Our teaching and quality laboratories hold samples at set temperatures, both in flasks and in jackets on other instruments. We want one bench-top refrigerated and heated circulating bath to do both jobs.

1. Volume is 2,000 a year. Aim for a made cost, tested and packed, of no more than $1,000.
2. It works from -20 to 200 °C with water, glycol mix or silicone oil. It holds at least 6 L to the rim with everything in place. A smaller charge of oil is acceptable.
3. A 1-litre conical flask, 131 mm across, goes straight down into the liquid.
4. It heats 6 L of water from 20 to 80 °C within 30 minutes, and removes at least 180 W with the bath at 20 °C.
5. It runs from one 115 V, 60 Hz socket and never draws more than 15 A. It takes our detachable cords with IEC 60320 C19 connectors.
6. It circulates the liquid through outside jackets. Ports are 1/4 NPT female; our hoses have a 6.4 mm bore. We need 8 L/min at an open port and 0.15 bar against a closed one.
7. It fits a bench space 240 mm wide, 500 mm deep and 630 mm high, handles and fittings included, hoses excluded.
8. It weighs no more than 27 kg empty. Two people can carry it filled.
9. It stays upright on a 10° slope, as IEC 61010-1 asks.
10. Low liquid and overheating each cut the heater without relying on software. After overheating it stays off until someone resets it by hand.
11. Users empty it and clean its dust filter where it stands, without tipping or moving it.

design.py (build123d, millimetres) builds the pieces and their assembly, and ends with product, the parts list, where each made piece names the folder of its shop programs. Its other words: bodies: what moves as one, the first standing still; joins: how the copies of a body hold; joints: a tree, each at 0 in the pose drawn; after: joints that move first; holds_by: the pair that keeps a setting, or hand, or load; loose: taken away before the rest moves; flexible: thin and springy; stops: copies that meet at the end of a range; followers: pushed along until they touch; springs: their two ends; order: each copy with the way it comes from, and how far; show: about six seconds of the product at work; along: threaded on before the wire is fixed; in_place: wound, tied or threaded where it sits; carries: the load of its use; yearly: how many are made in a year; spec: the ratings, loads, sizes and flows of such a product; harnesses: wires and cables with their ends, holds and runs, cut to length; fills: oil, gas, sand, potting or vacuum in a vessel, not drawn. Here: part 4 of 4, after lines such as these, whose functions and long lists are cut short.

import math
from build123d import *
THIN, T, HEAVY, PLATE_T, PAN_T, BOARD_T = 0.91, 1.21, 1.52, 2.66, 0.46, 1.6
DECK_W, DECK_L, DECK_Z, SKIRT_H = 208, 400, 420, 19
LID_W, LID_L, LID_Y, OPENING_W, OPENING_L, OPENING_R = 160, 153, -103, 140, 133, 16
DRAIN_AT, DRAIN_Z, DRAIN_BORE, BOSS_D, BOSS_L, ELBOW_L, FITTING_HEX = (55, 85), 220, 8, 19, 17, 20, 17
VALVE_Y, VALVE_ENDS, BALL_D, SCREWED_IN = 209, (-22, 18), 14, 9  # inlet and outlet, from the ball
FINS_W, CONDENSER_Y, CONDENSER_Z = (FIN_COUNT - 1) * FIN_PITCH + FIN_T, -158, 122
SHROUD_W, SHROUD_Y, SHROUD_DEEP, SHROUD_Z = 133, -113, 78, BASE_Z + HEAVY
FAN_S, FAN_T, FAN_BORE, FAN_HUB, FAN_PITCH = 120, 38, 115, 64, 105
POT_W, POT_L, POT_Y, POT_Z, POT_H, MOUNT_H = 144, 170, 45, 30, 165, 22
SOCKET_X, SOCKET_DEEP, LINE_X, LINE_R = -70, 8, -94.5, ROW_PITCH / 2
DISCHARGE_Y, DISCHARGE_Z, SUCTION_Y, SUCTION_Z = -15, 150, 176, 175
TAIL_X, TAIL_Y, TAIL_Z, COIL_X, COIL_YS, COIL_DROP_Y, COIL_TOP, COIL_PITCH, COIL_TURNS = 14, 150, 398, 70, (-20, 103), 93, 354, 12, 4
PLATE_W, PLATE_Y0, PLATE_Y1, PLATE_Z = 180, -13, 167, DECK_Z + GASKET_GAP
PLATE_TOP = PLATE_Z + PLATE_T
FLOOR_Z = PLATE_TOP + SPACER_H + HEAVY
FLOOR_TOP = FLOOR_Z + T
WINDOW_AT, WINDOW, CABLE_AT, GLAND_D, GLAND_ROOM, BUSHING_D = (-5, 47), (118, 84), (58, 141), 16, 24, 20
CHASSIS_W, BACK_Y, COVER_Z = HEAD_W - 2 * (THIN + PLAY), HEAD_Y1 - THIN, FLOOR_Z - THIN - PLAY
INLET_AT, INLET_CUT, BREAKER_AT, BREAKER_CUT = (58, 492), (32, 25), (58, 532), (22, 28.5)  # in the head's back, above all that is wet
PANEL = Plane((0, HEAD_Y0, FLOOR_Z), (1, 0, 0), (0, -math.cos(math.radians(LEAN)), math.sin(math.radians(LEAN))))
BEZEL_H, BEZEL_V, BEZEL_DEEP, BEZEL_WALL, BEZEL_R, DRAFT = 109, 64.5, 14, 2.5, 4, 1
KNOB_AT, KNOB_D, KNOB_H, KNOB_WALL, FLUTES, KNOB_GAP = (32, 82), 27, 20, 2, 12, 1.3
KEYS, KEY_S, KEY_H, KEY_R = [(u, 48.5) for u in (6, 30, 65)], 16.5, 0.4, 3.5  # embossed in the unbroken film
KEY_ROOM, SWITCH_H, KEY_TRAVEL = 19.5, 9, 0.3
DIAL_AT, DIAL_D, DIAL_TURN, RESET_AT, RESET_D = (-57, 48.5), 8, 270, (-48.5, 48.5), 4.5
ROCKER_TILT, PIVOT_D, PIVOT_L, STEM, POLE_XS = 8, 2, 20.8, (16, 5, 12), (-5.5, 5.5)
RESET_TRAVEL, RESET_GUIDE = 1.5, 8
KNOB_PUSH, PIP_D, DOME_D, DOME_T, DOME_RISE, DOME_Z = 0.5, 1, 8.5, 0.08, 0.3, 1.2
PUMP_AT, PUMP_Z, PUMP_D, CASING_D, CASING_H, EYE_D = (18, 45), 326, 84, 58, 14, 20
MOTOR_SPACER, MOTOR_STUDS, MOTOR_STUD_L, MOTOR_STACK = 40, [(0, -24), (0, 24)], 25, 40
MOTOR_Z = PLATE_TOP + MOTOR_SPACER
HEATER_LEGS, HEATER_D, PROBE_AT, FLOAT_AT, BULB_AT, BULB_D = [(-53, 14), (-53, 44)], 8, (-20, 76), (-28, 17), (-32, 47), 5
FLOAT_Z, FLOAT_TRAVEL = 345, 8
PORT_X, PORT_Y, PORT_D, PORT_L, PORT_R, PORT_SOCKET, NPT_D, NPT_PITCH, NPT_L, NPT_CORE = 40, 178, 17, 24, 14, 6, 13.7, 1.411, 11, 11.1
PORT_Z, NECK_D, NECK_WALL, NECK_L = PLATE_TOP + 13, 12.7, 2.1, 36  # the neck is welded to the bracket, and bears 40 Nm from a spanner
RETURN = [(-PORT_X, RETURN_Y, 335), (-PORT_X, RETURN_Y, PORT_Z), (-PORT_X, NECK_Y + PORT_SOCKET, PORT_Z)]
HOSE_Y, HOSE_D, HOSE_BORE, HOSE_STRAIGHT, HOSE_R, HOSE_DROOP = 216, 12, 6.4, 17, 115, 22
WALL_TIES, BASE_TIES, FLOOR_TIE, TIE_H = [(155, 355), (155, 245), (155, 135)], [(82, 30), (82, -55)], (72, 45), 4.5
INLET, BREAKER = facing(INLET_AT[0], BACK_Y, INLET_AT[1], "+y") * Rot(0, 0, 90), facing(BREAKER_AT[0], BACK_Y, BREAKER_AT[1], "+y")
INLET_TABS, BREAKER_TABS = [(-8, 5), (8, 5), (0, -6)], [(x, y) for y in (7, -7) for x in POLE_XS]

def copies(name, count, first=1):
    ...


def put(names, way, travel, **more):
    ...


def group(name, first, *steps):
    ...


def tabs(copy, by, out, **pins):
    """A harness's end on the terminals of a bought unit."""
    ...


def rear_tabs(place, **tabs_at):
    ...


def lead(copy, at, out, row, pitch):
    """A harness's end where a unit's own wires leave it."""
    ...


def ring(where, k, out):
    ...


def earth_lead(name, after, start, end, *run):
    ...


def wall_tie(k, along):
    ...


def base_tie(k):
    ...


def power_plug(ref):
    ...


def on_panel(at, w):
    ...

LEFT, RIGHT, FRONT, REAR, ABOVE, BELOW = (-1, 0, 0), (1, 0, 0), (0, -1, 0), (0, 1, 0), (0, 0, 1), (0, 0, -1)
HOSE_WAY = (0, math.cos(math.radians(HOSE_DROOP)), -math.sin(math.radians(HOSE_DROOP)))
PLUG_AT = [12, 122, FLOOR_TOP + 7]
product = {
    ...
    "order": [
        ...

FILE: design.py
        put("Head gasket-1", ABOVE, 25), put(copies("Stop ring", 12, 9), ABOVE, 15), put("@head", ABOVE, 180), put(copies("Head nut", 4), ABOVE, 8),
        put("Cover-1", REAR, 190), put(copies("Cover washer", 4), REAR, 5), put(copies("Cover screw", 4), REAR, 10),
        # the hoses come made up, and are screwed in whole
        group("return hose", "Hose-1", {"put": ["Hose cover-1"], "along": "Hose-1"}, put("Hose adapter-1", FRONT, 15),
              put("Coupling insert-1", HOSE_WAY, 20), put("Insert O ring-1", HOSE_WAY, 8)),
        group("pressure hose", "Hose-2", {"put": ["Hose cover-2"], "along": "Hose-2"}, put("Hose adapter-2", FRONT, 15),
              put("Coupling body-1", HOSE_WAY, 20)),
        put("@return hose", REAR, 15), put("@pressure hose", REAR, 15),
        group("lid", "Lid-1", put("Lid pan-1", BELOW, 10), put("Lid knob-1", ABOVE, 10), put("Lid screw-1", BELOW, 12)), put("@lid", ABOVE, 20),
    ],

    "harnesses": [
        {"name": "Inlet", "after": "Bezel screw-1", "ends": {
            "inlet": tabs("Mains inlet-1", "spade 6.3", FRONT, **rear_tabs(INLET, L=INLET_TABS[0], N=INLET_TABS[1])),
            "switch": tabs("Breaker-1", "spade 6.3", FRONT, **rear_tabs(BREAKER, L=BREAKER_TABS[0], N=BREAKER_TABS[1]))},
         "runs": [["inlet", 80, [54, 100, 494], [58, 100, 523], "switch"]],
         "wires": [["L_IN", "inlet.L", "switch.L", "AWG14 silicone black", 13.6], ["N_IN", "inlet.N", "switch.N", "AWG14 silicone white", 13.6]]},
        {"name": "Mains", "after": "Bezel screw-1", "ends": {
            "switch": tabs("Breaker-1", "spade 6.3", FRONT, **rear_tabs(BREAKER, L=BREAKER_TABS[2], N=BREAKER_TABS[3])),
            "board": {**power_plug("J1"), "keyed": "coding pins", "amps": 16}},
         "runs": [["switch", 125, [52, 100, 541], [32, 95, 520], [27, 105, 484], "board"]],
         "wires": [["L", "switch.L", "board.1", "AWG14 silicone black", 13.6], ["N", "switch.N", "board.2", "AWG14 silicone white", 13.6]]},
        earth_lead("Inlet earth", "Bezel screw-1", tabs("Mains inlet-1", "spade 6.3", FRONT, **rear_tabs(INLET, **{"1": INLET_TABS[2]})), ring("chassis", 0, REAR),
                   110, [70, 100, 486], [78, 108, 470], [76, 128, 460]),
        earth_lead("Plate earth", "Bezel screw-1", ring("chassis", 1, LEFT), ring("plate", 0, RIGHT), 100, [42, 94, 466], [22, 82, 466], [19, 82, 440]),
        earth_lead("Wall earth", "Sleeve tie-1", ring("deck", 1, RIGHT), ring("wall", 0, ABOVE), 57, [89, 173, 404], [95, 172, 390]),
        # head and cabinet part at one plug, whose earth pin bonds the cabinet
        {"name": "Cooling lead", "after": "Bezel screw-1", "ends": {
            "board": {**power_plug("J3"), "keyed": "coding pins"}, "earth": ring("riser", 0, LEFT),
            "socket": {"on": "Chassis-1", "by": "Mini-Fit 2x2", "at": PLUG_AT, "out": LEFT, "row": REAR, "mates": "Cabinet.plug"}},
         "runs": [["board", 90, [0, 115, 474], [-20, 112, 466], [-22, 122, 456], "socket"], ["earth", 80, [-40, 108, 452], [-30, 122, 454], "socket"]],
         "wires": [["COMPRESSOR", "board.1", "socket.1", "AWG18 silicone blue", 3], ["N", "board.2", "socket.2", "AWG18 silicone white", 3],
                   ["PE", "earth.1", "socket.3", "AWG18 silicone green-yellow"]]},
        {"name": "Cabinet", "after": "Sleeve tie-1", "ends": {
            "plug": {"on": "Chassis-1", "by": "Mini-Fit 2x2", "at": PLUG_AT, "out": RIGHT, "row": REAR, "mates": "Cooling lead.socket",
                     "fitted_in_place": True, "after": "Head nut-1"},
            "compressor": lead("Compressor-1", (82, POT_Y + 48.5, 100), REAR, ABOVE, 2.5), "deck": ring("deck", 0, LEFT), "base": ring("base", 0, (0.7, -0.7, 0))},
         "holds": {"gland": {"by": "Cable gland-1", "at": [*CABLE_AT, DECK_Z + 7], "along": BELOW}, "fork": {"at": [*CABLE_AT, 385], "along": BELOW},
                   "t1": wall_tie(1, BELOW), "t2": wall_tie(2, BELOW), "t3": wall_tie(3, BELOW)},
         "runs": [["plug", 82, [45, 128, 464], [*CABLE_AT, FLOOR_TOP + 8], [*CABLE_AT, FLOOR_Z - 3], "gland", 43, "fork", 55, "t1", 114, "t2", 114, "t3"],
                  ["fork", 92, [45, 160, 375], [32, 172, 395], "deck"], ["t3", 90, "compressor"], ["t3", 135, [92, 145, 50], "base"]],
         "wires": [["COMPRESSOR", "plug.1", "compressor.1", "AWG18 silicone blue", 3], ["N", "plug.2", "compressor.2", "AWG18 silicone white", 3],
                   *[["PE", a, b, "AWG18 silicone green-yellow"] for a, b in (("plug.3", "deck.1"), ("deck.1", "base.1"), ("base.1", "compressor.3"))]]},
        {"name": "Fan", "after": "Drier-1", "ends": {  # laid while the base is still open all round; its spades are fully insulated
            "compressor": lead("Compressor-1", (82, POT_Y, 69), BELOW, REAR, 2.5),
            "fan": tabs("Fan-1", "spade 2.8", REAR, **{name: (FAN_S / 2 - 2, SHROUD_Y + FAN_T + 3, CONDENSER_Z + z) for name, z in (("L", 4), ("N", -4))})},
         "holds": {"t4": base_tie(1), "t5": base_tie(2)},
         "runs": [["compressor", 75, [82, 56, 35], "t4", 88, "t5", 155, [82, -78, 45], [80, -60, 95], [68, -42, 120], "fan"]],
         "wires": [["COMPRESSOR", "compressor.1", "fan.L", "AWG18 blue", 0.25], ["N", "compressor.2", "fan.N", "AWG18 white", 0.25]]},
        {"name": "Heater", "after": "Bezel screw-1", "ends": {
            "board": {**power_plug("J2"), "keyed": "coding pins"},
            "heater": tabs("Heater-1", "spade 6.3", ABOVE, L=(*HEATER_LEGS[0], PLATE_Z + 23), N=(*HEATER_LEGS[1], PLATE_Z + 23))},
         "runs": [["board", 140, [-66, 95, 476], [-60, 55, 492], "heater"]],
         "wires": [["HEATER", "board.1", "heater.L", "AWG16 PTFE yellow", 9.6], ["N", "board.2", "heater.N", "AWG16 PTFE white", 9.6]]},
        {"name": "Pump", "after": "Bezel screw-1", "ends": {
            "board": {**power_plug("J4"), "keyed": "coding pins"},
            "motor": lead("Pump motor-1", (PUMP_AT[0] - 40, PUMP_AT[1] + 17.5, MOTOR_Z + MOTOR_STACK + 7), REAR, RIGHT, 3)},
         "runs": [["board", 105, [-12, 112, 482], [-20, 92, 508], "motor"]],
         "wires": [["PUMP", "board.1", "motor.1", "AWG18 blue", 1], ["N", "board.2", "motor.2", "AWG18 white", 1]]},
        {"name": "Safety loop", "after": "Bezel screw-1", "ends": {
            "board": power_plug("J5"),
            "thermostat": tabs("Safety thermostat-1", "spade 6.3", PANEL.y_dir, **{
                name: on_panel((DIAL_AT[0] + u, DIAL_AT[1] + 26), -T - 21) for name, u in (("A", -10), ("B", 10))}),
            "float": lead("Float switch-1", (*FLOAT_AT, PLATE_Z + 7), ABOVE, RIGHT, 1.6)},
         "holds": {"fork": {"at": [-55, 40, 545], "along": FRONT}},
         "runs": [["board", 115, "fork", 42, "thermostat"], ["fork", 140, [-42, 22, 535], [-32, 15, 490], "float"]],
         "wires": [["+5V", "board.1", "thermostat.A", "AWG22 red", 0.1], ["LOOP", "thermostat.B", "float.1", "AWG22 PTFE yellow", 0.1],
                   ["SAFE", "float.2", "board.2", "AWG22 PTFE yellow", 0.1]]},
        {"name": "Probe", "after": "Bezel screw-1", "ends": {
            "board": {"board": "Logic board-1", "ref": "J2"},
            "probe": lead("Probe-1", (*PROBE_AT, PLATE_TOP + 12), ABOVE, RIGHT, 1.2)},
         "holds": {"t6": {"tie": "Tie mount-6", "at": [*FLOOR_TIE, FLOOR_TOP + TIE_H + 1.5], "along": FRONT}},
         "runs": [{"via": ["probe", 140, [-10, 84, 458], [45, 84, 458], "t6", 105, [70, 20, 470], [68, 15, 505], "board"], "cover": "twisted"}],
         "wires": [[net, f"probe.{k}", f"board.{k}", f"AWG26 PTFE {colour}", 0.01]
                   for k, (net, colour) in enumerate((("FORCE", "red"), ("RTD_P", "red"), ("RTD_N", "white")), 1)]},
        {"name": "Control", "after": "Bezel screw-1", "ends": {"power": power_plug("J6"), "logic": {"board": "Logic board-1", "ref": "J1"}},
         "runs": [{"via": ["power", 205, [-25, 120, 552], [45, 78, 552], [60, 30, 545], "logic"], "cover": "ties"}],
         "wires": [[net, f"power.{k}", f"logic.{k}", f"AWG24 {colour}", 0.1] for k, (net, colour) in enumerate(zip(
             ("TRIP", "HEAT", "ARM", "RUN", "COOL", "+5V", "GND"), ("white", "yellow", "orange", "green", "blue", "red", "black")), 1)]},
    ],
    "show": [{"move": {"lid": 60, "float": FLOAT_TRAVEL}, "seconds": 1}, {"move": {"power": KEY_TRAVEL}, "seconds": 0.4},
             {"light": True, "move": {"power": 0}, "seconds": 0.4}, {"move": {"knob.turn": 270}, "seconds": 1.2},
             {"move": {"pump": 1440, "fan": 1440}, "seconds": 2, "steady": True}, {"move": {"lid": 0}, "seconds": 1}],
    "carries": [{"on": copies("Handle", 2), "newtons": 295, "way": ABOVE}],  # its weight when filled
    "fills": [{"in": "Tank-1", "of": "water", "litres": 6}],
    "spec": {
        "volts": 115, "watts": 1380, "range_c": [-20, 200], "mates": [["Port-1", "1/4 NPT"]],
        "meets": ["water", "glycol", "silicone oil", "ethanol"],  # ethanol for wiping only; oil is filled to 5 L, which grows to 5.9 at 200 C
        "bar": 0.2, "hot": {"Heater-1": 260},
        "flows": [{"of": "water", "bar": 0.2, "in": [*PUMP_AT, PUMP_Z - CASING_H + 1], "out": [PORT_X, HOSE_Y + 10, PORT_Z], "bore": 4.5},
                  {"of": "water", "bar": 0.2, "in": [-PORT_X, HOSE_Y + 10, PORT_Z], "out": [*RETURN[0][:2], RETURN[0][2] + 3], "bore": 4.5},
                  {"of": "water", "bar": 0.02, "in": [*DRAIN_AT, DRAIN_Z + 25], "out": [DRAIN_AT[0], VALVE_Y + 15, DRAIN_Z],
                   "open": {"drain": 90}, "shut": {"drain": 0}, "bore": 7},
                  {"of": "refrigerant R134a", "bar": 16, "in": [SOCKET_X + SOCKET_DEEP + 2, DISCHARGE_Y, DISCHARGE_Z],
                   "out": [TAIL_X, SUCTION_Y, SUCTION_Z - 15], "bore": 0.7}],
        "loads": [{"in": "Tank-1", "bar": 0.02}, {"in": "Evaporator-1", "bar": 16}, {"in": "Hairpin-1", "bar": 16}],
        "acts": [
            {"act": "lift", "joint": "lid", "from": 0, "to": 60, "grip": "Lid knob-1", "at": [0, LID_Y, DECK_Z + 10], "by": [],
             "curve": [[0, 0], [1, 2.8], [60, 2.8]], "source": "worked"},
            {"act": "mains switch", "joint": "rocker", "from": 0, "to": 2 * ROCKER_TILT, "grip": "Breaker rocker-1", "at": [BREAKER_AT[0], BACK_Y + 5, BREAKER_AT[1] + 9],
             "by": [*copies("Rocker spring", 2), *[[f"Rocker plunger-{k}", f"Contact blade-{k}"] for k in (1, 2)]],
             "curve": [[0, 0], [0.3, 5.3], [5, 5.1], [9, 0], [11, -2], [15.7, -2.4], [16, 5]], "source": "worked"},
            {"act": "key press", "joint": "power", "from": 0, "to": KEY_TRAVEL, "grip": "Key plunger-3", "at": on_panel(KEYS[2], BEZEL_DEEP + KEY_H),
             "by": ["snap dome of the bought switch", "stretch of the film"], "curve": [[0, 0], [0.2, 2.6], [0.25, 2], [KEY_TRAVEL, 3.2]], "source": "worked"},
            # turned with a screwdriver, here from its middle to one stop
            {"act": "safety dial", "joint": "dial", "from": 0, "to": DIAL_TURN / 2, "grip": "Safety dial-1", "at": on_panel(DIAL_AT, BEZEL_DEEP),
             "by": ["cam friction of the bought thermostat"], "curve": [[0, 0], [2, 50], [133, 50], [135, 150]], "source": "usual for its kind"},
            {"act": "knob detent", "joint": "knob.turn", "from": 0, "to": 36, "grip": "Knob-1", "at": on_panel(KNOB_AT, BEZEL_DEEP + 12),
             "by": [*copies("Detent spring", 2), *[[ball, "Encoder shaft-1"] for ball in copies("Detent ball", 2)]],
             "curve": [[0, 0], [1, 10], [9, 1.3], [17, -6], [18, 0], [19, 10], [27, 1.3], [35, -6], [36, 0]], "source": "worked"},
            {"act": "knob press", "joint": "knob.slide", "from": 0, "to": KNOB_PUSH, "grip": "Knob-1", "at": on_panel(KNOB_AT, BEZEL_DEEP + KNOB_GAP + KNOB_H),
             "by": ["Snap dome-1"], "curve": [[0, 0], [0.05, 3], [0.15, 5], [0.3, 3.4], [0.45, 1.5], [KNOB_PUSH, 5]], "source": "worked"},
            {"act": "reset press", "joint": "reset", "from": 0, "to": RESET_TRAVEL, "grip": "Reset button-1", "at": on_panel(RESET_AT, BEZEL_DEEP + 3.5),
             "by": ["Reset spring-1", "Latch spring-1", ["Latch bolt-1", "Reset button-1"]],
             "curve": [[0, 0], [0.05, 4], [0.95, 5.3], [1.3, 3.1], [1.45, 3.3], [RESET_TRAVEL, 5]], "source": "worked"},
            {"act": "drain valve", "joint": "drain", "from": 0, "to": 90, "grip": "Drain lever-1", "at": [DRAIN_AT[0] + 16, VALVE_Y, DRAIN_Z + 16],
             "by": ["seats of the bought valve"], "curve": [[0, 0], [2, 20], [10, 14], [88, 14], [90, 25]], "source": "usual for its kind"}],
        "wetted": ["Tank-1", "Tank gasket-1", "Evaporator-1", "Heater-1", "Probe-1", "Thermostat bulb-1", "Float switch-1", "Float-1", "Pump shaft-1",
                   "Impeller-1", "Pump casing-1", "Pump cover-1", "Bush-1", "Bush circlip-1", "Post-1", "Post screw-4", "Post washer-4",
                   "Pressure tube-1", "Return tube-1", "Port neck-1", "Port-1", "Coil stay-1",
                   "Drain boss-1", "Drain elbow-1", "Drain pipe-1", "Drain valve-1", "Drain lever-1",
                   # the steel hoses serve over the whole range
                   "Hose adapter-1", "Hose-1", "Coupling insert-1", "Coupling body-1", "Insert O ring-1"],
    },
}
